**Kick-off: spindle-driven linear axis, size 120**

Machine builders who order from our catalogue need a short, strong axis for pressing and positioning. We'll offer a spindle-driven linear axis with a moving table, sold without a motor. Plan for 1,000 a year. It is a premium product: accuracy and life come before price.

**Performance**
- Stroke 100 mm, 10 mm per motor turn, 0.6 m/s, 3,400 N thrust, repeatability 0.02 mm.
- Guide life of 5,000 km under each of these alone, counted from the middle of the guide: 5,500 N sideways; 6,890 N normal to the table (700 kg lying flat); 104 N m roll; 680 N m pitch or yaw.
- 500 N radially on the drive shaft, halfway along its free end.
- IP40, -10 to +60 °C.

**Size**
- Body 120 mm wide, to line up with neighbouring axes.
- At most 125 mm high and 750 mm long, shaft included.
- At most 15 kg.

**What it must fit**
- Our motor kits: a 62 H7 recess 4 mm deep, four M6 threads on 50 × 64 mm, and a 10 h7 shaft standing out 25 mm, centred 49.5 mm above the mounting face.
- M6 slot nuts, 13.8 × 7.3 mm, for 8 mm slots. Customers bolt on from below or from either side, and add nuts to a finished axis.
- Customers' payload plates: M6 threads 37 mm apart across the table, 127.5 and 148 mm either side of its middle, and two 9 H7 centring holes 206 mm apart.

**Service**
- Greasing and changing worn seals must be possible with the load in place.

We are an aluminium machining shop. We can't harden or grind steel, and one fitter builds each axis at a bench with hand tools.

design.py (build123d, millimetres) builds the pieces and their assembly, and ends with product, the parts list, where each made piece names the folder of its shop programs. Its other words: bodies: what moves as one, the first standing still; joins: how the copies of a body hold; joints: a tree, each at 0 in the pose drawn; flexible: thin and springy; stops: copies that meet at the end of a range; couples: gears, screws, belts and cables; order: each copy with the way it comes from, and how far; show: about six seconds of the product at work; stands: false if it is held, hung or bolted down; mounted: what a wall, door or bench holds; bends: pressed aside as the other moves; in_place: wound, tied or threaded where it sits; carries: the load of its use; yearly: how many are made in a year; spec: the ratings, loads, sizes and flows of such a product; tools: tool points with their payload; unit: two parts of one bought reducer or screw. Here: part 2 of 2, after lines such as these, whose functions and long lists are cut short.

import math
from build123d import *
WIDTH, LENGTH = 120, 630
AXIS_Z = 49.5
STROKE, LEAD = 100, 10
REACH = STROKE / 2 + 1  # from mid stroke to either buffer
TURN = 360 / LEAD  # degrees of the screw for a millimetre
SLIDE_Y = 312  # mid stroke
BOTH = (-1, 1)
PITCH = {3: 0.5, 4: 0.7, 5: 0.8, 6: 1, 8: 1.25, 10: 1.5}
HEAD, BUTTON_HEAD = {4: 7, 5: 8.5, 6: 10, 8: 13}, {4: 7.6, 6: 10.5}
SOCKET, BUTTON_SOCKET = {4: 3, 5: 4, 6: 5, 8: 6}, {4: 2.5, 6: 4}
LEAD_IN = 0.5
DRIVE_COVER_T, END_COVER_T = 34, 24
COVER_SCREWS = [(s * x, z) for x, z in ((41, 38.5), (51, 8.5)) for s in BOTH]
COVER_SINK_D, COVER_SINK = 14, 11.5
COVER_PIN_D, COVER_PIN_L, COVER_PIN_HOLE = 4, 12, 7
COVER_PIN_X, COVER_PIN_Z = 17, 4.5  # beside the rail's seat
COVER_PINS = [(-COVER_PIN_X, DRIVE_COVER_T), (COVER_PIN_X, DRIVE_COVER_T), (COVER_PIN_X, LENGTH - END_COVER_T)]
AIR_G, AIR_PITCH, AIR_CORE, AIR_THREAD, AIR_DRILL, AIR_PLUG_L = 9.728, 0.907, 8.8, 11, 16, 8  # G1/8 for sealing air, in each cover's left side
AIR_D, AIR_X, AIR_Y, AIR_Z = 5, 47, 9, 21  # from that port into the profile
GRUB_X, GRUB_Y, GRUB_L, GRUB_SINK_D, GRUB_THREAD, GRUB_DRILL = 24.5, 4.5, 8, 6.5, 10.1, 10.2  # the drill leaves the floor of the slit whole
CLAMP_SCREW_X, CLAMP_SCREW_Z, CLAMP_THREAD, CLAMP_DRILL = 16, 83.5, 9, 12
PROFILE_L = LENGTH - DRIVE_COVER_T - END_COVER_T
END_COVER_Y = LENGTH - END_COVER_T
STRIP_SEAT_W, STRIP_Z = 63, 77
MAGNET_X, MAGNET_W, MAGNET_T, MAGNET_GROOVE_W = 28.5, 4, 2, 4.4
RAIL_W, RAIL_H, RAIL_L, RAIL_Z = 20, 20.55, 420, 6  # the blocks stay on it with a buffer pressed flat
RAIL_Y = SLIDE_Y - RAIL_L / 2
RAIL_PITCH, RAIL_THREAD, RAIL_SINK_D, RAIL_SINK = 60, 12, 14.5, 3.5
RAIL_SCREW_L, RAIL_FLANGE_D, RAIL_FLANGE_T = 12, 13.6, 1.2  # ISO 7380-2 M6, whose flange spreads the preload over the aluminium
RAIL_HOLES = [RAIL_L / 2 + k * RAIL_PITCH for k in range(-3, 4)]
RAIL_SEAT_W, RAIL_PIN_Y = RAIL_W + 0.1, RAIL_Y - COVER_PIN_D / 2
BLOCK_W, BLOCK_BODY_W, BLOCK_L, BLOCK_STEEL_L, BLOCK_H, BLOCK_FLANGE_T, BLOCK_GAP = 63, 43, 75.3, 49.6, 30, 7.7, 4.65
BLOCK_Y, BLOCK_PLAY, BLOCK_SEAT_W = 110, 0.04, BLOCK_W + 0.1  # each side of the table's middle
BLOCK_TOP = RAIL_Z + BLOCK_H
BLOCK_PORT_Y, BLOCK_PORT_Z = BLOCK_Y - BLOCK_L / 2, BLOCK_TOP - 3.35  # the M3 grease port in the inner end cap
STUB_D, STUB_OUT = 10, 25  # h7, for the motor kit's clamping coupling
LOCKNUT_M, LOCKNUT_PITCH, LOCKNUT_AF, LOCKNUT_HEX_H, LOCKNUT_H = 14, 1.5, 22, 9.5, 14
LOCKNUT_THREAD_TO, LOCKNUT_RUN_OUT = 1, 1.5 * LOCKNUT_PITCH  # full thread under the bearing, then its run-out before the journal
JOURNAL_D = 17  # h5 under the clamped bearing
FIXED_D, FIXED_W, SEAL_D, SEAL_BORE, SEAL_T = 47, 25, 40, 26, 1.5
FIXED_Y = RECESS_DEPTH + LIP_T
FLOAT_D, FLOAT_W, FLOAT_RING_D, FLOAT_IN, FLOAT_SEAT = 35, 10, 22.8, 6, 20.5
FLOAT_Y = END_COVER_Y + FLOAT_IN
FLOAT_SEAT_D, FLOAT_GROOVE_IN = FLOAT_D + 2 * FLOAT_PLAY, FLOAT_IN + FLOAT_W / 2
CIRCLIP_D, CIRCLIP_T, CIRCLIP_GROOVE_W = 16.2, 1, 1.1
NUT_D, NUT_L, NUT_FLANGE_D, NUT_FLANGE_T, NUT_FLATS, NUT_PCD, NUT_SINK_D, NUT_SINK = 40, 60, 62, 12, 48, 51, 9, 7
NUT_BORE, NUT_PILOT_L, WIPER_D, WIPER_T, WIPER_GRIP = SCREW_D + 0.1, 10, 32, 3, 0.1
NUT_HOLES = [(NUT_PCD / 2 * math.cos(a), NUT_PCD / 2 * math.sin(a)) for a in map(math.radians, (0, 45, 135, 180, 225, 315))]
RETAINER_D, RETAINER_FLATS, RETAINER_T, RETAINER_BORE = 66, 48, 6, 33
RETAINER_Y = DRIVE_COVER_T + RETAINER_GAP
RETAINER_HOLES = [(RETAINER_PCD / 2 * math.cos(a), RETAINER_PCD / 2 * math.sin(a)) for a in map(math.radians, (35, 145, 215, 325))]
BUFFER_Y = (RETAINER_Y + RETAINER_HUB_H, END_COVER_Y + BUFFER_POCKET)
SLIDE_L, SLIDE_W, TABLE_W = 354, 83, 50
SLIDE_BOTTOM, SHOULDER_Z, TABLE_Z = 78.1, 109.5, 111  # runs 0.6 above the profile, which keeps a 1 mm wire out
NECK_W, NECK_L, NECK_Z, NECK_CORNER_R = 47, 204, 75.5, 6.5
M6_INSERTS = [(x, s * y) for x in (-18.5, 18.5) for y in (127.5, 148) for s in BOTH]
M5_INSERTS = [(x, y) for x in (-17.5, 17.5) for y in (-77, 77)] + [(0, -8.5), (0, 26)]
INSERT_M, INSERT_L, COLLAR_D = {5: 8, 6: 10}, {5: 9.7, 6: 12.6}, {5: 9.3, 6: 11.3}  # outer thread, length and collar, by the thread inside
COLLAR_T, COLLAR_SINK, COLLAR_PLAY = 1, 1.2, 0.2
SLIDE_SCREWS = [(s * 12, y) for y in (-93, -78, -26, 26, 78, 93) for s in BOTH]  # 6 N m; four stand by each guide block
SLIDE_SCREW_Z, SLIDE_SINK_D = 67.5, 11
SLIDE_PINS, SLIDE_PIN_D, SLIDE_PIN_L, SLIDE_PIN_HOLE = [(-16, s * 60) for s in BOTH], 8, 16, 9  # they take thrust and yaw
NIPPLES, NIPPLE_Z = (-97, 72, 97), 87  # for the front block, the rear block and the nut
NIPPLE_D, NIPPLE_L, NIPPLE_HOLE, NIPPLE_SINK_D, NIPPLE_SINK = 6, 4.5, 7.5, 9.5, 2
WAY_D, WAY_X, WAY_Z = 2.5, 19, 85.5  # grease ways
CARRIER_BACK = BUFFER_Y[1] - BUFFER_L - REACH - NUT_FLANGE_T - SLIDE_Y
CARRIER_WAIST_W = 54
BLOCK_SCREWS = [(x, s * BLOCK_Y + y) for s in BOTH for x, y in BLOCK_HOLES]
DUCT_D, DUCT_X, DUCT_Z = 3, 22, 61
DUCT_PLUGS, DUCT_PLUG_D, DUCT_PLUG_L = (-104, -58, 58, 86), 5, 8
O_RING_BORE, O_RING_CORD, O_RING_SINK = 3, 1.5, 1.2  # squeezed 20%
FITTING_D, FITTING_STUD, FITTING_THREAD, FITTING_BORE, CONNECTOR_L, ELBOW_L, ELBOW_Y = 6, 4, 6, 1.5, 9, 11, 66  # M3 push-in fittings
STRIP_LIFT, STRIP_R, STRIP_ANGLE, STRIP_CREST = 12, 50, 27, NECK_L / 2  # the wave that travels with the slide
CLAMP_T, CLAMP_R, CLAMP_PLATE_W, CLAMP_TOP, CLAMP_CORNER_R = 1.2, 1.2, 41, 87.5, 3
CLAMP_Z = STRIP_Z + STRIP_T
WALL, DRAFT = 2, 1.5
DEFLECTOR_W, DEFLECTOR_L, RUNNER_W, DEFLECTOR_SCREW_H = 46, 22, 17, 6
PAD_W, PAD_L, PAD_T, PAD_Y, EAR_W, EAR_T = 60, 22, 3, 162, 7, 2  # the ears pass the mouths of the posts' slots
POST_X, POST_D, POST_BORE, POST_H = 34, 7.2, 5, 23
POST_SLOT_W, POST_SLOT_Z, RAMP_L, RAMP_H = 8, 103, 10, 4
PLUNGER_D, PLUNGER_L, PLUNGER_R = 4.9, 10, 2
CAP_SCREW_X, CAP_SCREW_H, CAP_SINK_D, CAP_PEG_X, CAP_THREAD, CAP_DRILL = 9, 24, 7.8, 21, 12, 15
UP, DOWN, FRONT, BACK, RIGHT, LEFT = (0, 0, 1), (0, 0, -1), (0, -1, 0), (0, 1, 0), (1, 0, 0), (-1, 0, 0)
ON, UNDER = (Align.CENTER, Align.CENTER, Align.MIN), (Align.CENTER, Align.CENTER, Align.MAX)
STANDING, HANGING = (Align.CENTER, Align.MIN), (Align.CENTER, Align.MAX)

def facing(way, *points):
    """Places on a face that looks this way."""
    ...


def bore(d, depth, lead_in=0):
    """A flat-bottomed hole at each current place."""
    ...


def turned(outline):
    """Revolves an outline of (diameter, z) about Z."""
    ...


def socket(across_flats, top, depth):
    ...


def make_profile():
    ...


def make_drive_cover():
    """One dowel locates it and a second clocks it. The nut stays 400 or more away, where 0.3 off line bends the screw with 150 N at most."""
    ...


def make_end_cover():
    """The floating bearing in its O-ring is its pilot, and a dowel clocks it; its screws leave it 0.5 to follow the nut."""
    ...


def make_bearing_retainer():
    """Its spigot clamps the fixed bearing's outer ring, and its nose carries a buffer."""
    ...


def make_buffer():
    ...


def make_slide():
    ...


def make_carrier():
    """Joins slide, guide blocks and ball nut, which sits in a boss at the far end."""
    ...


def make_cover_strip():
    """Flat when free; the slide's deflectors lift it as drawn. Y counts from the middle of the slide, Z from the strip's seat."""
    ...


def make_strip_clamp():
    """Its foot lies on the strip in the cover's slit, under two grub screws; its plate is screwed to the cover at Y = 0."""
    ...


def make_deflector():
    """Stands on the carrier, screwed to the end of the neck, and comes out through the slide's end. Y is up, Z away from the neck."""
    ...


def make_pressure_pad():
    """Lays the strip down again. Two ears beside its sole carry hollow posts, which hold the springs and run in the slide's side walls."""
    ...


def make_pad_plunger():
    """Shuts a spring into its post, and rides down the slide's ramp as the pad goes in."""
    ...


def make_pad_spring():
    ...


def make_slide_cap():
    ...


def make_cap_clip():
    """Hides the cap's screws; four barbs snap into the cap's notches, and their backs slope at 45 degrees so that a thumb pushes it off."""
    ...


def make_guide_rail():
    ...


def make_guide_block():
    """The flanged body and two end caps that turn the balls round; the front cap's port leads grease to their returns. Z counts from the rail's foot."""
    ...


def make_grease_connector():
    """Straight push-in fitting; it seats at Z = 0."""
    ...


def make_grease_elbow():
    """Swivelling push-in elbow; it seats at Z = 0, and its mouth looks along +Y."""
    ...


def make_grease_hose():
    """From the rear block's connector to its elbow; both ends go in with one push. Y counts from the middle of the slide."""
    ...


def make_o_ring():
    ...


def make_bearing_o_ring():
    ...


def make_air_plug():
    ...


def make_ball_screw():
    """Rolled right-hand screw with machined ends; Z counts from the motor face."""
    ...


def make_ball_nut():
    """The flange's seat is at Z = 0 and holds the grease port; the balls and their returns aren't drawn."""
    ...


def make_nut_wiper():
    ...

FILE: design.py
def make_fixed_outer_ring():
    """With the two rows of balls."""
    with BuildPart() as ring:
        turned([(SEAL_D, 0), (FIXED_D - 1, 0), (FIXED_D, 0.5), (FIXED_D, FIXED_W - 0.5), (FIXED_D - 1, FIXED_W), (SEAL_D, FIXED_W), (SEAL_D, FIXED_W - SEAL_T - 0.5),
                (SEAL_BORE + 0.1, FIXED_W - SEAL_T - 0.5), (SEAL_BORE + 0.1, SEAL_T + 0.5), (SEAL_D, SEAL_T + 0.5)])
    return ring.part


def ring(inside, outside, height):
    with BuildPart() as part:
        Cylinder(outside / 2, height, align=ON)
        Cylinder(inside / 2, height, align=ON, mode=Mode.SUBTRACT)
    return part.part


def make_fixed_inner_ring():
    return ring(JOURNAL_D, SEAL_BORE, FIXED_W)


def make_bearing_seal():
    return ring(SEAL_BORE + 0.1, SEAL_D, SEAL_T)


def make_floating_inner_ring():
    return ring(JOURNAL_D, FLOAT_RING_D, FLOAT_W)


def make_floating_outer_ring():
    with BuildPart() as outer:
        add(ring(FLOAT_RING_D + 0.1, FLOAT_D, FLOAT_W))
        for way, z in ((DOWN, 0), (UP, FLOAT_W)):
            with facing(way, (0, 0, z)):
                bore(FLOAT_D - 5, 0.3)
    return outer.part


def make_circlip():
    with BuildPart() as clip:
        with BuildSketch():
            with Locations((0, -0.5)):
                Circle(CIRCLIP_D / 2 + 1.8)
            with Locations(*[(s * 2.6, CIRCLIP_D / 2 + 1.5) for s in BOTH]):
                Circle(1.9)
                Circle(0.85, mode=Mode.SUBTRACT)
            Circle(CIRCLIP_D / 2, mode=Mode.SUBTRACT)
            Rectangle(1.6, CIRCLIP_D, align=STANDING, mode=Mode.SUBTRACT)
        extrude(amount=CIRCLIP_T)
    return clip.part


def make_locknut():
    with BuildPart() as nut:
        turned([(LOCKNUT_M, 0), (LOCKNUT_AF - 0.5, 0), (LOCKNUT_AF + 4, 1.3), (LOCKNUT_AF + 4, LOCKNUT_HEX_H - 1.3), (LOCKNUT_AF - 1, LOCKNUT_HEX_H),
                (LOCKNUT_AF - 1, LOCKNUT_H - 1.2), (LOCKNUT_AF - 3.4, LOCKNUT_H), (LOCKNUT_M + 2.5, LOCKNUT_H), (LOCKNUT_M + 2.5, LOCKNUT_H - 0.8), (LOCKNUT_M, LOCKNUT_H - 0.8)])
        with BuildSketch():
            RegularPolygon(LOCKNUT_AF / 2, 6, major_radius=False)
        extrude(amount=LOCKNUT_H, mode=Mode.INTERSECT)
    return nut.part


def make_magnet_strip():
    with BuildPart() as magnet:
        Box(MAGNET_W, PROFILE_L - 2, MAGNET_T, align=UNDER)
    return magnet.part


def make_thread_insert(m):
    outer, length = INSERT_M[m], INSERT_L[m]
    with BuildPart() as insert:
        turned([(m, -length), (outer - 1, -length), (outer, 0.5 - length), (outer, -COLLAR_T), (COLLAR_D[m], -COLLAR_T), (COLLAR_D[m], 0), (m + 0.8, 0), (m, -0.4)])
    return insert.part


def make_grease_nipple():
    with BuildPart() as nipple:
        turned([(2, -NIPPLE_L), (NIPPLE_D - 1, -NIPPLE_L), (NIPPLE_D + 0.08, 0.5 - NIPPLE_L), (NIPPLE_D + 0.08, 0), (8, 0), (8, 1.2), (7, 1.7), (5.5, 1.7), (2, 0.2)])
    return nipple.part


def make_socket_screw(m, length):
    with BuildPart() as screw:
        turned([(0, -length), (m - 1.2, -length), (m, 0.6 - length), (m, 0), (HEAD[m], 0), (HEAD[m], 0.9 * m), (0.9 * HEAD[m], m), (0, m)])
        socket(SOCKET[m], m, 0.55 * m)
    return screw.part


def make_button_screw(m, length):
    with BuildPart() as screw:
        with BuildSketch(Plane.XZ):
            with BuildLine():
                side = Polyline((0.39 * m, 0.55 * m), (0, 0.55 * m), (0, -length), (0.39 * m, -length), (m / 2, 0.12 * m - length), (m / 2, 0), (BUTTON_HEAD[m] / 2, 0), (BUTTON_HEAD[m] / 2, 0.08 * m))
                RadiusArc(side @ 0, side @ 1, 1.1 * m)
            make_face()
        revolve(axis=Axis.Z)
        socket(BUTTON_SOCKET[m], 0.55 * m, 0.33 * m)
    return screw.part


def make_rail_screw():
    with BuildPart() as screw:
        add(make_button_screw(6, RAIL_SCREW_L))
        Cylinder(RAIL_FLANGE_D / 2, RAIL_FLANGE_T, align=ON)
    return screw.part


def make_grub_screw(m, length):
    with BuildPart() as screw:
        turned([(0, -length), (m - 1.2, -length), (m, 0.6 - length), (m, 0), (0, 0)])
        socket(m / 2, 0, 0.39 * length)
    return screw.part


def make_dowel(d, length):
    with BuildPart() as pin:
        Cylinder(d / 2, length, align=ON)
        chamfer(pin.edges().filter_by(GeomType.CIRCLE), d / 10)
    return pin.part


if __name__ == "__main__":
    TO_BACK, TO_FRONT, TO_RIGHT, TO_LEFT, TO_FLOOR = Rot(-90, 0, 0), Rot(90, 0, 0), Rot(0, 90, 0), Rot(0, -90, 0), Rot(180, 0, 0)
    covers = [Pos(0, DRIVE_COVER_T, 0), Pos(0, END_COVER_Y, 0) * Rot(0, 0, 180)]
    slide = Pos(0, SLIDE_Y, 0)
    slide_ends = [slide * Rot(0, 0, 180), slide]
    caps = [end * Rot(0, 0, 180) * Pos(0, -SLIDE_L / 2, SLIDE_BOTTOM) * TO_FRONT for end in slide_ends]
    neck_ends = [end * Rot(0, 0, 180) * Pos(0, -NECK_L / 2, NECK_Z) * TO_FRONT for end in slide_ends]
    o_rings = [*[Pos(WAY_X, y, NECK_Z - O_RING_SINK / 2) for y in NIPPLES], Pos(DUCT_X, CARRIER_BACK - O_RING_SINK / 2, DUCT_Z) * TO_BACK]

    def on_axis(y, turn=TO_BACK):
        return Pos(0, y, AXIS_Z) * turn

    m5x14, m5x16, m5x20 = (make_socket_screw(5, length) for length in (14, 16, 20))
    drive_cover_screw, end_cover_screw, cap_screw = make_socket_screw(8, 40), make_socket_screw(8, 30), make_socket_screw(4, 12)
    clamp_screw, rail_screw, clamp_grub, air_plug = make_button_screw(4, 8), make_rail_screw(), make_grub_screw(5, GRUB_L), make_air_plug()
    cover_pin, slide_pin, duct_plug = make_dowel(COVER_PIN_D, COVER_PIN_L), make_dowel(SLIDE_PIN_D, SLIDE_PIN_L), make_dowel(DUCT_PLUG_D, DUCT_PLUG_L)
    magnet, block, seal, buffer, clamp = make_magnet_strip(), make_guide_block(), make_bearing_seal(), make_buffer(), make_strip_clamp()
    m5_insert, m6_insert, slide_screw = make_thread_insert(5), make_thread_insert(6), make_socket_screw(6, 20)
    nipple, deflector, pad, spring = make_grease_nipple(), make_deflector(), make_pressure_pad(), make_pad_spring()
    cap, clip, wiper, plunger = make_slide_cap(), make_cap_clip(), make_nut_wiper(), make_pad_plunger()
    o_ring, connector, elbow, hose = make_o_ring(), make_grease_connector(), make_grease_elbow(), make_grease_hose()

    assembly = Compound(children=[
        covers[0] * make_profile(),  # Profile-1
        *[Pos(s * MAGNET_X, DRIVE_COVER_T + PROFILE_L / 2, STRIP_Z) * magnet for s in BOTH],  # Magnet strip
        Pos(0, RAIL_Y, RAIL_Z) * make_guide_rail(),  # Guide rail-1
        *[Pos(0, RAIL_Y + y, RAIL_SINK) * TO_FLOOR * rail_screw for y in RAIL_HOLES],  # Rail screw
        Pos(0, RAIL_PIN_Y, LEAD_IN) * cover_pin,  # Rail pin-1
        *[Pos(x, y + COVER_PIN_L / 2, COVER_PIN_Z) * TO_FRONT * cover_pin for x, y in COVER_PINS],  # Cover pin
        covers[0] * make_drive_cover(),  # Drive cover-1
        covers[1] * make_end_cover(),  # End cover-1
        *[Pos(x, COVER_SINK, z) * TO_FRONT * drive_cover_screw for x, z in COVER_SCREWS],  # Drive cover screw
        *[Pos(x, LENGTH - COVER_SINK, z) * TO_BACK * end_cover_screw for x, z in COVER_SCREWS],  # End cover screw
        *[Pos(LEAD_IN - WIDTH / 2, y, AIR_Z) * TO_LEFT * air_plug for y in (DRIVE_COVER_T - AIR_Y, END_COVER_Y + AIR_Y)],  # Air plug
        on_axis(FIXED_Y) * make_fixed_outer_ring(),  # Fixed bearing outer-1
        on_axis(FIXED_Y) * make_fixed_inner_ring(),  # Fixed bearing inner-1
        *[on_axis(FIXED_Y + y) * seal for y in (0.5, FIXED_W - SEAL_T - 0.5)],  # Bearing seal
        on_axis(RETAINER_Y) * make_bearing_retainer(),  # Bearing retainer-1
        *[on_axis(RETAINER_Y) * Pos(x, y, RETAINER_T) * m5x16 for x, y in RETAINER_HOLES],  # Retainer screw
        *[on_axis(y, turn) * buffer for y, turn in zip(BUFFER_Y, (TO_BACK, TO_FRONT))],  # Buffer
        on_axis(0) * make_ball_screw(),  # Ball screw-1
        on_axis(FIXED_Y, TO_FRONT) * make_locknut(),  # Locknut-1
        on_axis(FLOAT_Y) * make_floating_outer_ring(),  # Floating bearing outer-1
        on_axis(FLOAT_Y) * make_floating_inner_ring(),  # Floating bearing inner-1
        on_axis(FLOAT_Y + FLOAT_W) * make_circlip(),  # Circlip-1
        on_axis(END_COVER_Y + FLOAT_GROOVE_IN) * make_bearing_o_ring(),  # Bearing O-ring-1
        slide * make_carrier(),  # Carrier-1
        slide * on_axis(CARRIER_BACK, TO_FRONT) * make_ball_nut(),  # Ball nut-1
        *[slide * on_axis(CARRIER_BACK + NUT_FLANGE_T - y, TO_FRONT) * wiper for y in (0, NUT_L - WIPER_T)],  # Nut wiper
        *[slide * on_axis(CARRIER_BACK + NUT_FLANGE_T - NUT_SINK) * Pos(x, y) * m5x14 for x, y in NUT_HOLES],  # Nut screw
        *[slide * Pos(CARRIER_WAIST_W / 2, y, DUCT_Z) * TO_LEFT * duct_plug for y in DUCT_PLUGS],  # Duct plug
        *[slide * place * o_ring for place in o_rings],  # O-ring
        *[slide * Pos(DUCT_X, s * ELBOW_Y, BLOCK_TOP) * Rot(0, 0, 90 - 90 * s) * TO_FLOOR * elbow for s in BOTH],  # Grease elbow
        *[end * Pos(0, BLOCK_PORT_Y, BLOCK_PORT_Z) * TO_FRONT * connector for end in slide_ends],  # Grease connector
        *[slide * Pos(0, 0, BLOCK_PORT_Z) * turn * hose for turn in (TO_FLOOR, Rot(0, 0, 0))],  # Grease hose
        *[end * Pos(0, BLOCK_Y, RAIL_Z) * block for end in slide_ends],  # Guide block
        *[slide * Pos(x, y, BLOCK_TOP - BLOCK_FLANGE_T) * TO_FLOOR * m5x20 for x, y in BLOCK_SCREWS],  # Block screw
        slide * make_slide(),  # Slide-1
        *[slide * Pos(x, y, NECK_Z - SLIDE_PIN_L / 2) * slide_pin for x, y in SLIDE_PINS],  # Slide pin
        *[slide * Pos(x, y, SLIDE_SCREW_Z) * TO_FLOOR * slide_screw for x, y in SLIDE_SCREWS],  # Slide screw
        *[slide * Pos(x, y, TABLE_Z - COLLAR_SINK + COLLAR_T) * m5_insert for x, y in M5_INSERTS],  # M5 insert
        *[slide * Pos(x, y, TABLE_Z - COLLAR_SINK + COLLAR_T) * m6_insert for x, y in M6_INSERTS],  # M6 insert
        *[slide * Pos(SLIDE_W / 2 - NIPPLE_SINK, y, NIPPLE_Z) * TO_RIGHT * nipple for y in NIPPLES],  # Grease nipple
        *[end * deflector for end in neck_ends],  # Deflector
        *[end * Pos(0, DEFLECTOR_SCREW_H, WALL) * cap_screw for end in neck_ends],  # Deflector screw
        *[end * Pos(0, PAD_Y, CLAMP_Z) * pad for end in slide_ends],  # Pressure pad
        *[end * Pos(s * POST_X, PAD_Y, CLAMP_Z + PAD_T) * spring for end in slide_ends for s in BOTH],  # Pad spring
        *[end * Pos(s * POST_X, PAD_Y, POST_SLOT_Z - PLUNGER_L) * plunger for end in slide_ends for s in BOTH],  # Pad plunger
        *[c * cap for c in caps],  # Slide cap
        *[c * Pos(s * CAP_SCREW_X, CAP_SCREW_H, WALL) * cap_screw for c in caps for s in BOTH],  # Cap screw
        *[c * clip for c in caps],  # Cap clip
        slide * Pos(0, 0, STRIP_Z) * make_cover_strip(),  # Cover strip-1
        *[c * Pos(0, 0, CLAMP_Z) * clamp for c in covers],  # Strip clamp
        *[c * Pos(s * CLAMP_SCREW_X, CLAMP_T, CLAMP_SCREW_Z) * TO_BACK * clamp_screw for c in covers for s in BOTH],  # Clamp screw
        *[c * Pos(s * GRUB_X, -GRUB_Y, CLAMP_Z + CLAMP_T + GRUB_L) * clamp_grub for c in covers for s in BOTH],  # Clamp grub screw
    ])


def copies(name, count):
    return [f"{name}-{k + 1}" for k in range(count)]


def put(names, way, travel):
    return {"put": names, "from": way, "travel": travel}


def bought_insert(m, grams):
    tip = [0, 0, -INSERT_L[m]]
    return {"bought": f"steel thread insert with collar M{m}, M{INSERT_M[m]} outside, {INSERT_L[m]} long", "material": "steel", "finish": "blackened steel", "grams": grams,
            "threads": [{"male": True, "d": INSERT_M[m], "pitch": PITCH[INSERT_M[m]], "from": [0, 0, -COLLAR_T], "to": tip},
                        {"male": False, "d": m, "pitch": PITCH[m], "from": [0, 0, 0], "to": tip}]}


BALL_SCREW = "ball screw 25x10, rolled, T7, with preloaded nut; ends and nut flange machined to drawing"
FIXED_BEARING = "double-row axial angular contact ball bearing ZKLN1747-2Z, 17x47x25"  # gap seals, for 3,600 rpm
SILVER = "#dadbdd anodised aluminium"
LOCKED = [("Rail screw", len(RAIL_HOLES), "Guide rail-1"), ("Retainer screw", 4, "Drive cover-1"), ("Nut screw", 6, "Carrier-1"), ("Block screw", 8, "Carrier-1"),
          ("Slide screw", len(SLIDE_SCREWS), "Slide-1"), ("M5 insert", 6, "Slide-1"), ("M6 insert", 8, "Slide-1"),
          ("Deflector screw", 2, "Slide-1"), ("Cap screw", 4, "Slide-1")]
FITTING = {"material": "brass", "finish": "nickel", "threads": [{"male": True, "d": 3, "pitch": PITCH[3], "from": [0, 0, 0], "to": [0, 0, -FITTING_STUD]}]}
END_SCREWS = [name for name, (x, y) in zip(copies("Slide screw", len(SLIDE_SCREWS)), SLIDE_SCREWS) if abs(y) + REACH > STRIP_CREST]
GREASE_POINTS = [*[[0, SLIDE_Y + s * (BLOCK_PORT_Y + FITTING_THREAD - 1), BLOCK_PORT_Z] for s in BOTH], [DUCT_X, SLIDE_Y + CARRIER_BACK + 3, DUCT_Z]]
GUIDE_Z, LEVER = RAIL_Z + RAIL_H / 2, 1000  # the ratings count from the middle of the guide

product = {
    "name": "Ball screw linear axis, size 120, stroke 100, lead 10",
    "yearly": 1000,
    "pieces": {
        "Profile": {"folder": "profile", "material": "aluminium 6063-T6", "finish": SILVER},
        "Drive cover": {"folder": "drive_cover", "material": "aluminium 6061-T6", "finish": SILVER},
        "End cover": {"folder": "end_cover", "material": "aluminium 6061-T6", "finish": SILVER},
        "Slide": {"folder": "slide", "material": "aluminium 6063-T6", "finish": SILVER},
        "Carrier": {"folder": "carrier", "material": "aluminium 6063-T6", "finish": SILVER},
        "Bearing retainer": {"folder": "bearing_retainer", "material": "aluminium 6061-T6", "finish": SILVER},
        "Buffer": {"folder": "buffer", "material": "rubber NBR", "finish": "black rubber"},
        "Cover strip": {"folder": "cover_strip", "material": "stainless spring steel 301", "finish": "#77797c stainless steel", "flexible": True},
        "Strip clamp": {"folder": "strip_clamp", "material": "steel DC01", "finish": "#66686a phosphated steel"},
        "Deflector": {"folder": "deflector", "material": "acetal (POM)", "finish": "white plastic"},
        "Pressure pad": {"folder": "pressure_pad", "material": "acetal (POM)", "finish": "white plastic"},
        "Pad spring": {"folder": "pad_spring", "material": "stainless steel 304", "finish": "stainless steel"},
        "Pad plunger": {"folder": "pad_plunger", "material": "acetal (POM)", "finish": "white plastic"},
        "Slide cap": {"folder": "slide_cap", "material": "PA6", "finish": "#262628 plastic"},
        "Cap clip": {"folder": "cap_clip", "material": "acetal (POM)", "finish": "#0088d0 plastic"},
        "Ball screw": {"bought": BALL_SCREW, "material": "steel", "finish": "steel", "grams": 2150,
                       "threads": [{"male": True, "d": LOCKNUT_M, "pitch": LOCKNUT_PITCH, "from": [0, 0, FIXED_Y + LOCKNUT_THREAD_TO], "to": [0, 0, FIXED_Y - LOCKNUT_H - 1]}]},
        "Ball nut": {"bought": BALL_SCREW, "material": "steel", "finish": "steel", "grams": 414},
        "Nut wiper": {"bought": BALL_SCREW, "material": "acetal (POM)", "finish": "white plastic", "grams": 2},
        "Guide rail": {"bought": "ball guide rail Rexroth R1607, size 20, class H, tapped from below, 420 long", "material": "steel", "finish": "steel", "grams": 1010,
                       "threads": [{"male": False, "d": 6, "pitch": PITCH[6], "from": [0, y, 0], "to": [0, y, RAIL_THREAD]} for y in RAIL_HOLES]},
        "Guide block": {"bought": "linear guide block Rexroth R1651 FNS, size 20, class H, light preload", "material": "steel", "finish": "steel", "grams": 450,
                        "threads": [{"male": False, "d": 3, "pitch": PITCH[3], "from": [0, -BLOCK_L / 2, BLOCK_PORT_Z - RAIL_Z],
                                     "to": [0, FITTING_THREAD - BLOCK_L / 2, BLOCK_PORT_Z - RAIL_Z]}]},
        "Grease connector": {"bought": "straight push-in lubrication fitting M3, for 3 mm tube", "grams": 2, **FITTING},
        "Grease elbow": {"bought": "swivelling push-in lubrication elbow M3, for 3 mm tube", "grams": 3, **FITTING},
        "Grease hose": {"bought": "polyamide lubrication tube 3x0.5, 65 long", "material": "PA12", "finish": "black plastic", "grams": 0.3, "flexible": True},
        "O-ring": {"bought": "ORING 3x1.5", "material": "rubber NBR"},
        "Fixed bearing outer": {"bought": FIXED_BEARING, "material": "steel", "finish": "steel", "grams": 158},
        "Fixed bearing inner": {"bought": FIXED_BEARING, "material": "steel", "finish": "steel", "grams": 58},
        "Bearing seal": {"bought": FIXED_BEARING, "material": "rubber NBR", "finish": "black rubber", "grams": 2},
        "Floating bearing outer": {"bought": "BEARING 6003"},
        "Floating bearing inner": {"bought": "BEARING 6003"},
        "Bearing O-ring": {"bought": "ORING 34x3", "material": "rubber NBR"},
        "Circlip": {"bought": "circlip DIN 471 17x1", "material": "spring steel", "finish": "blackened steel", "grams": 1, "flexible": True},
        "Locknut": {"bought": "self-locking hexagon nut DIN 985 M14x1.5", "material": "steel", "finish": "zinc steel", "grams": 25,
                    "threads": [{"male": False, "d": LOCKNUT_M, "pitch": LOCKNUT_PITCH, "from": [0, 0, 0], "to": [0, 0, LOCKNUT_H - 1]}]},
        "Magnet strip": {"bought": "self-adhesive ferrite magnet strip 4x2, 570 long", "material": "bonded ferrite", "finish": "#2e2a28 plastic", "grams": 17},
        "M5 insert": bought_insert(5, 2),
        "M6 insert": bought_insert(6, 4),
        "Grease nipple": {"bought": "drive-in funnel grease nipple DIN 3405, 6 mm", "material": "steel", "finish": "zinc steel", "grams": 1},
        "Rail screw": {"bought": "flanged button head screw ISO 7380-2 M6x12, 12.9", "material": "steel", "finish": "blackened steel", "grams": 4,
                       "threads": [{"male": True, "d": 6, "pitch": PITCH[6], "from": [0, 0, 0], "to": [0, 0, -RAIL_SCREW_L]}]},
        "Retainer screw": {"bought": "ISO4762 M5x16"},
        "Slide screw": {"bought": "ISO4762 M6x20"},
        "Nut screw": {"bought": "ISO4762 M5x14"},
        "Block screw": {"bought": "ISO4762 M5x20"},
        "Drive cover screw": {"bought": "ISO4762 M8x40", "finish": "zinc steel"},
        "End cover screw": {"bought": "ISO4762 M8x30", "finish": "zinc steel"},
        "Cap screw": {"bought": "ISO4762 M4x12"},
        "Deflector screw": {"bought": "ISO4762 M4x12"},
        "Clamp screw": {"bought": "ISO7380 M4x8", "finish": "blackened steel"},
        "Clamp grub screw": {"bought": "ISO4026 M5x8", "finish": "zinc steel"},
        "Duct plug": {"bought": "ISO2338 5x8"},
        "Air plug": {"bought": "socket pipe plug DIN 906 R1/8, with a sealing coat", "material": "steel", "finish": "zinc steel", "grams": 4,
                     "threads": [{"male": True, "d": AIR_G, "pitch": AIR_PITCH, "from": [0, 0, 0], "to": [0, 0, -AIR_PLUG_L]}]},
        "Rail pin": {"bought": "ISO2338 4x12"},
        "Cover pin": {"bought": "ISO2338 4x12"},
        "Slide pin": {"bought": "ISO2338 8x16"},
    },
    "bodies": {
        "body": ["Profile-1"],
        "screw": ["Ball screw-1", "Locknut-1", "Fixed bearing inner-1", "Floating bearing inner-1", "Circlip-1"],
        "slide": ["Slide-1", "Carrier-1", "Ball nut-1", *copies("Nut wiper", 2), *copies("Nut screw", 6), *copies("Duct plug", 4),
                  *copies("O-ring", 4), *copies("Grease elbow", 2), *copies("Grease connector", 2), *copies("Grease hose", 2),
                  *copies("Guide block", 2), *copies("Block screw", 8), *copies("Deflector screw", 2),
                  *copies("Slide pin", 2), *copies("Slide screw", len(SLIDE_SCREWS)), *copies("M5 insert", 6), *copies("M6 insert", 8), *copies("Grease nipple", 3), *copies("Deflector", 2),
                  *copies("Pressure pad", 2), *copies("Pad spring", 4), *copies("Pad plunger", 4), *copies("Slide cap", 2), *copies("Cap screw", 4), *copies("Cap clip", 2)],
    },
    "joins": [
        *[[magnet, "Profile-1", "glue"] for magnet in copies("Magnet strip", 2)],
        *[[magnet, "Cover strip-1", "magnet"] for magnet in copies("Magnet strip", 2)],
        *[[pin, "Profile-1", "press"] for pin in ("Rail pin-1", *copies("Cover pin", 3))],
        *[[pin, "Carrier-1", "press"] for pin in copies("Slide pin", 2) + copies("Duct plug", 4)],
        *[[hose, fitting, "press"] for name in ("Grease connector", "Grease elbow") for hose, fitting in zip(copies("Grease hose", 2), copies(name, 2))],
        *[[nipple, "Slide-1", "press"] for nipple in copies("Grease nipple", 3)],
        *[[wiper, "Ball nut-1", "press"] for wiper in copies("Nut wiper", 2)],
        *[[clip, cap, "snap"] for clip, cap in zip(copies("Cap clip", 2), copies("Slide cap", 2))],
        # These are screwed in with a medium thread locker, and can be undone; those on plastic get 0.4 N m
        *[[screw, holder, "glue"] for name, count, holder in LOCKED for screw in copies(name, count)],
        ["Buffer-1", "Bearing retainer-1", "press"],
        ["Buffer-2", "End cover-1", "press"],
        ["Floating bearing inner-1", "Ball screw-1", "press"],
        ["Circlip-1", "Ball screw-1", "snap"],
    ],
    "joints": [
        {"name": "slide", "type": "slide", "on": "body", "moves": "slide", "at": [0, SLIDE_Y, RAIL_Z + RAIL_H], "axis": BACK, "range": [-REACH, REACH]},
        {"name": "screw", "type": "hinge", "on": "body", "moves": "screw", "at": [0, FIXED_Y + FIXED_W / 2, AXIS_Z], "axis": BACK, "range": [-REACH * TURN, REACH * TURN]},
    ],
    "couples": [{"follows": "slide", "drive": "screw", "ratio": -1 / TURN, "between": ["Ball nut-1", "Ball screw-1"], "unit": True}],
    "stops": [
        {"joint": "slide", "at": -REACH, "between": ["Carrier-1", "Buffer-1"]},
        {"joint": "slide", "at": REACH, "between": ["Ball nut-1", "Buffer-2"]},
    ],
    "bends": [["Cover strip-1", other] for other in (*copies("Deflector", 2), *copies("Pressure pad", 2), "Slide-1", *END_SCREWS,
                                                     *copies("Deflector screw", 2), *copies("Slide cap", 2))],
    "order": [
        {"put": ["Profile-1"]},
        put(copies("Magnet strip", 2), UP, 10),
        put(["Rail pin-1"], UP, 90),
        put(["Cover pin-1", "Cover pin-2"], FRONT, 15),
        put(["Cover pin-3"], BACK, 15),
        {"group": "table", "steps": [
            {"put": ["Slide-1"]},
            put(copies("M5 insert", 6) + copies("M6 insert", 8), UP, 20),
            put(copies("Grease nipple", 3), RIGHT, 15),
        ]},
        {"group": "guide", "steps": [  # the blocks are fed on at the bench, and stay on the rail from here on
            {"put": ["Guide rail-1"]},
            put(["Guide block-1"], FRONT, 140),
            put(["Guide block-2"], BACK, 140),
            put(["Grease connector-1"], BACK, 15),
            put(["Grease connector-2"], FRONT, 15),
        ]},
        {"group": "carriage", "steps": [
            {"put": ["Carrier-1"]},
            put(copies("Duct plug", 4), RIGHT, 20),
            put(copies("Slide pin", 2), UP, 15),
            put(copies("O-ring", 3), UP, 10),
            put(["@table"], UP, 40),
            put(copies("Slide screw", len(SLIDE_SCREWS)), DOWN, 70),
            put(copies("Grease elbow", 2), DOWN, 20),
            put(["O-ring-4"], BACK, 10),
            put(["Ball screw-1", "Ball nut-1", *copies("Nut wiper", 2)], BACK, 570),
            put(copies("Nut screw", 6), BACK, 30),
            put(["Floating bearing inner-1", "Floating bearing outer-1"], BACK, 25),
            put(["Circlip-1"], BACK, 10),
            put(["@guide"], DOWN, 40),
            put(copies("Block screw", 8), DOWN, 40),  # the blocks are pressed to the right shoulder
            put(["Grease hose-1"], BACK, 15),
            put(["Grease hose-2"], FRONT, 15),  # all three lines are then filled from their nipples
        ]},
        {"put": ["@carriage"], "path": [[0, 2, 0], [0, 0, 3], [0, 650, 0]]},  # carried in over the seat, lowered, and the rail pushed up to its pin
        put(copies("Rail screw", len(RAIL_HOLES)), DOWN, 20),  # 12 N m from the middle outwards, with the degreased rail pressed to the right shoulder
        put(["Deflector-1"], FRONT, 80),
        put(["Deflector-2"], BACK, 80),
        put(["Deflector screw-1"], FRONT, 90),
        put(["Deflector screw-2"], BACK, 90),
        {"group": "drive end", "steps": [
            {"put": ["Drive cover-1"]},
            put(["Air plug-1"], LEFT, 15),
            put(["Fixed bearing outer-1", "Fixed bearing inner-1", *copies("Bearing seal", 2)], BACK, 35),
            put(["Bearing retainer-1"], BACK, 15),
            put(copies("Retainer screw", 4), BACK, 75),
            put(["Buffer-1"], BACK, 15),
        ]},
        put(["@drive end"], FRONT, 140),
        put(copies("Drive cover screw", 4), FRONT, 60),
        put(["Locknut-1"], FRONT, 40),  # 20 N m over the nut's own running torque, against a key in the screw's tail, at the open far end
        {"group": "far end", "steps": [{"put": ["End cover-1"]}, put(["Air plug-2"], LEFT, 15), put(["Bearing O-ring-1"], FRONT, 20), put(["Buffer-2"], FRONT, 15)]},
        put(["@far end"], BACK, 60),  # with the slide at the far end of its stroke, so that the nut holds the bearing in line; the O-ring is greased
        put(copies("End cover screw", 4), BACK, 50),  # all snug before any is tightened, so that the cover stays where the O-ring centres it
        {"put": ["Cover strip-1"], "in_place": "threaded"},
        put(["Strip clamp-1"], BACK, 15),
        put(copies("Clamp screw", 4)[:2], BACK, 15),
        put(copies("Clamp grub screw", 4)[:2], UP, 15),  # 2 N m; the far end lies loose while the pads draw in 4 mm for the wave
        {"group": "near pad", "steps": [{"put": ["Pressure pad-1"]}, put(copies("Pad spring", 4)[:2], UP, 30), put(copies("Pad plunger", 4)[:2], UP, 15)]},
        {"group": "far pad", "steps": [{"put": ["Pressure pad-2"]}, put(copies("Pad spring", 4)[2:], UP, 30), put(copies("Pad plunger", 4)[2:], UP, 15)]},
        put(["@near pad"], FRONT, 30),
        put(["@far pad"], BACK, 30),
        put(["Slide cap-1"], FRONT, 15),
        put(["Slide cap-2"], BACK, 15),
        put(copies("Cap screw", 4)[:2], FRONT, 25),
        put(copies("Cap screw", 4)[2:], BACK, 25),
        put(["Strip clamp-2"], FRONT, 15),  # the strip is first tucked into the far slit, and laid flat by a run of the slide toward it
        put(copies("Clamp screw", 4)[2:], FRONT, 15),
        put(copies("Clamp grub screw", 4)[2:], UP, 15),  # while a rubber block draws the strip toward this cover with 30 N, which keeps it off the tunnel's roof
        put(["Cap clip-1"], FRONT, 15),
        put(["Cap clip-2"], BACK, 15),
    ],
    "show": [
        {"move": {"screw": -STROKE / 2 * TURN}, "seconds": 1.2},
        {"move": {"screw": STROKE / 2 * TURN}, "seconds": 1.8},
        {"move": {"screw": -STROKE / 2 * TURN}, "seconds": 1.8},
        {"move": {"screw": 0}, "seconds": 1.2},
    ],
    # The axis is sold bare: motor, brake, encoder, sensors and their cables belong to the machine, so it has no drives or supply rails.
    "tools": [{"on": "Slide-1", "at": [0, SLIDE_Y, TABLE_Z], "payload_kg": 700}],  # what the guide carries lying flat; the thrust lifts 340
    "carries": [{"on": ["Slide-1"], "newtons": 6890}],
    "stands": False,  # it is bolted to a machine by the profile's slots
    "mounted": ["Profile-1"],

    "spec": {
        "grams": 12800,
        "size": [WIDTH, None, TABLE_Z],
        "ip": 40,
        "flows": [{"of": "grease", "bar": 20, "in": [SLIDE_W / 2 - NIPPLE_SINK - 2, SLIDE_Y + y, NIPPLE_Z], "out": out, "bore": 1} for y, out in zip(NIPPLES, GREASE_POINTS)],
        "mates": [["Drive cover-1", "M6"], ["End cover-1", "M8"], ["Drive cover-1", "G1/8"], ["M6 insert-1", "M6"], ["M5 insert-1", "M5"]],
        "work": [{"drive": "screw", "by": "motor", "out": "slide", "travel": STROKE, "newtons": 3400, "rated": 7650}],  # asked of the user's motor
        "loads": [
            {"joint": "slide", "newtons": 3400},
            {"on": "Slide-1", "newtons": 5500, "way": RIGHT, "at": [0, SLIDE_Y, GUIDE_Z]},
            # roll of 104 N m, pitch and yaw of 680 N m, each as a force on a lever
            {"on": "Slide-1", "newtons": 104, "way": RIGHT, "at": [0, SLIDE_Y, GUIDE_Z + LEVER]},
            {"on": "Slide-1", "newtons": 680, "way": DOWN, "at": [0, SLIDE_Y + LEVER, TABLE_Z]},
            {"on": "Slide-1", "newtons": 680, "way": RIGHT, "at": [0, SLIDE_Y + LEVER, GUIDE_Z]},
            {"on": "Slide-1", "newtons": 6890, "way": UP, "at": [0, SLIDE_Y, TABLE_Z]},
            {"on": "Ball screw-1", "newtons": 500, "way": DOWN, "at": [0, -STUB_OUT / 2, AXIS_Z]},
        ],
    },
}
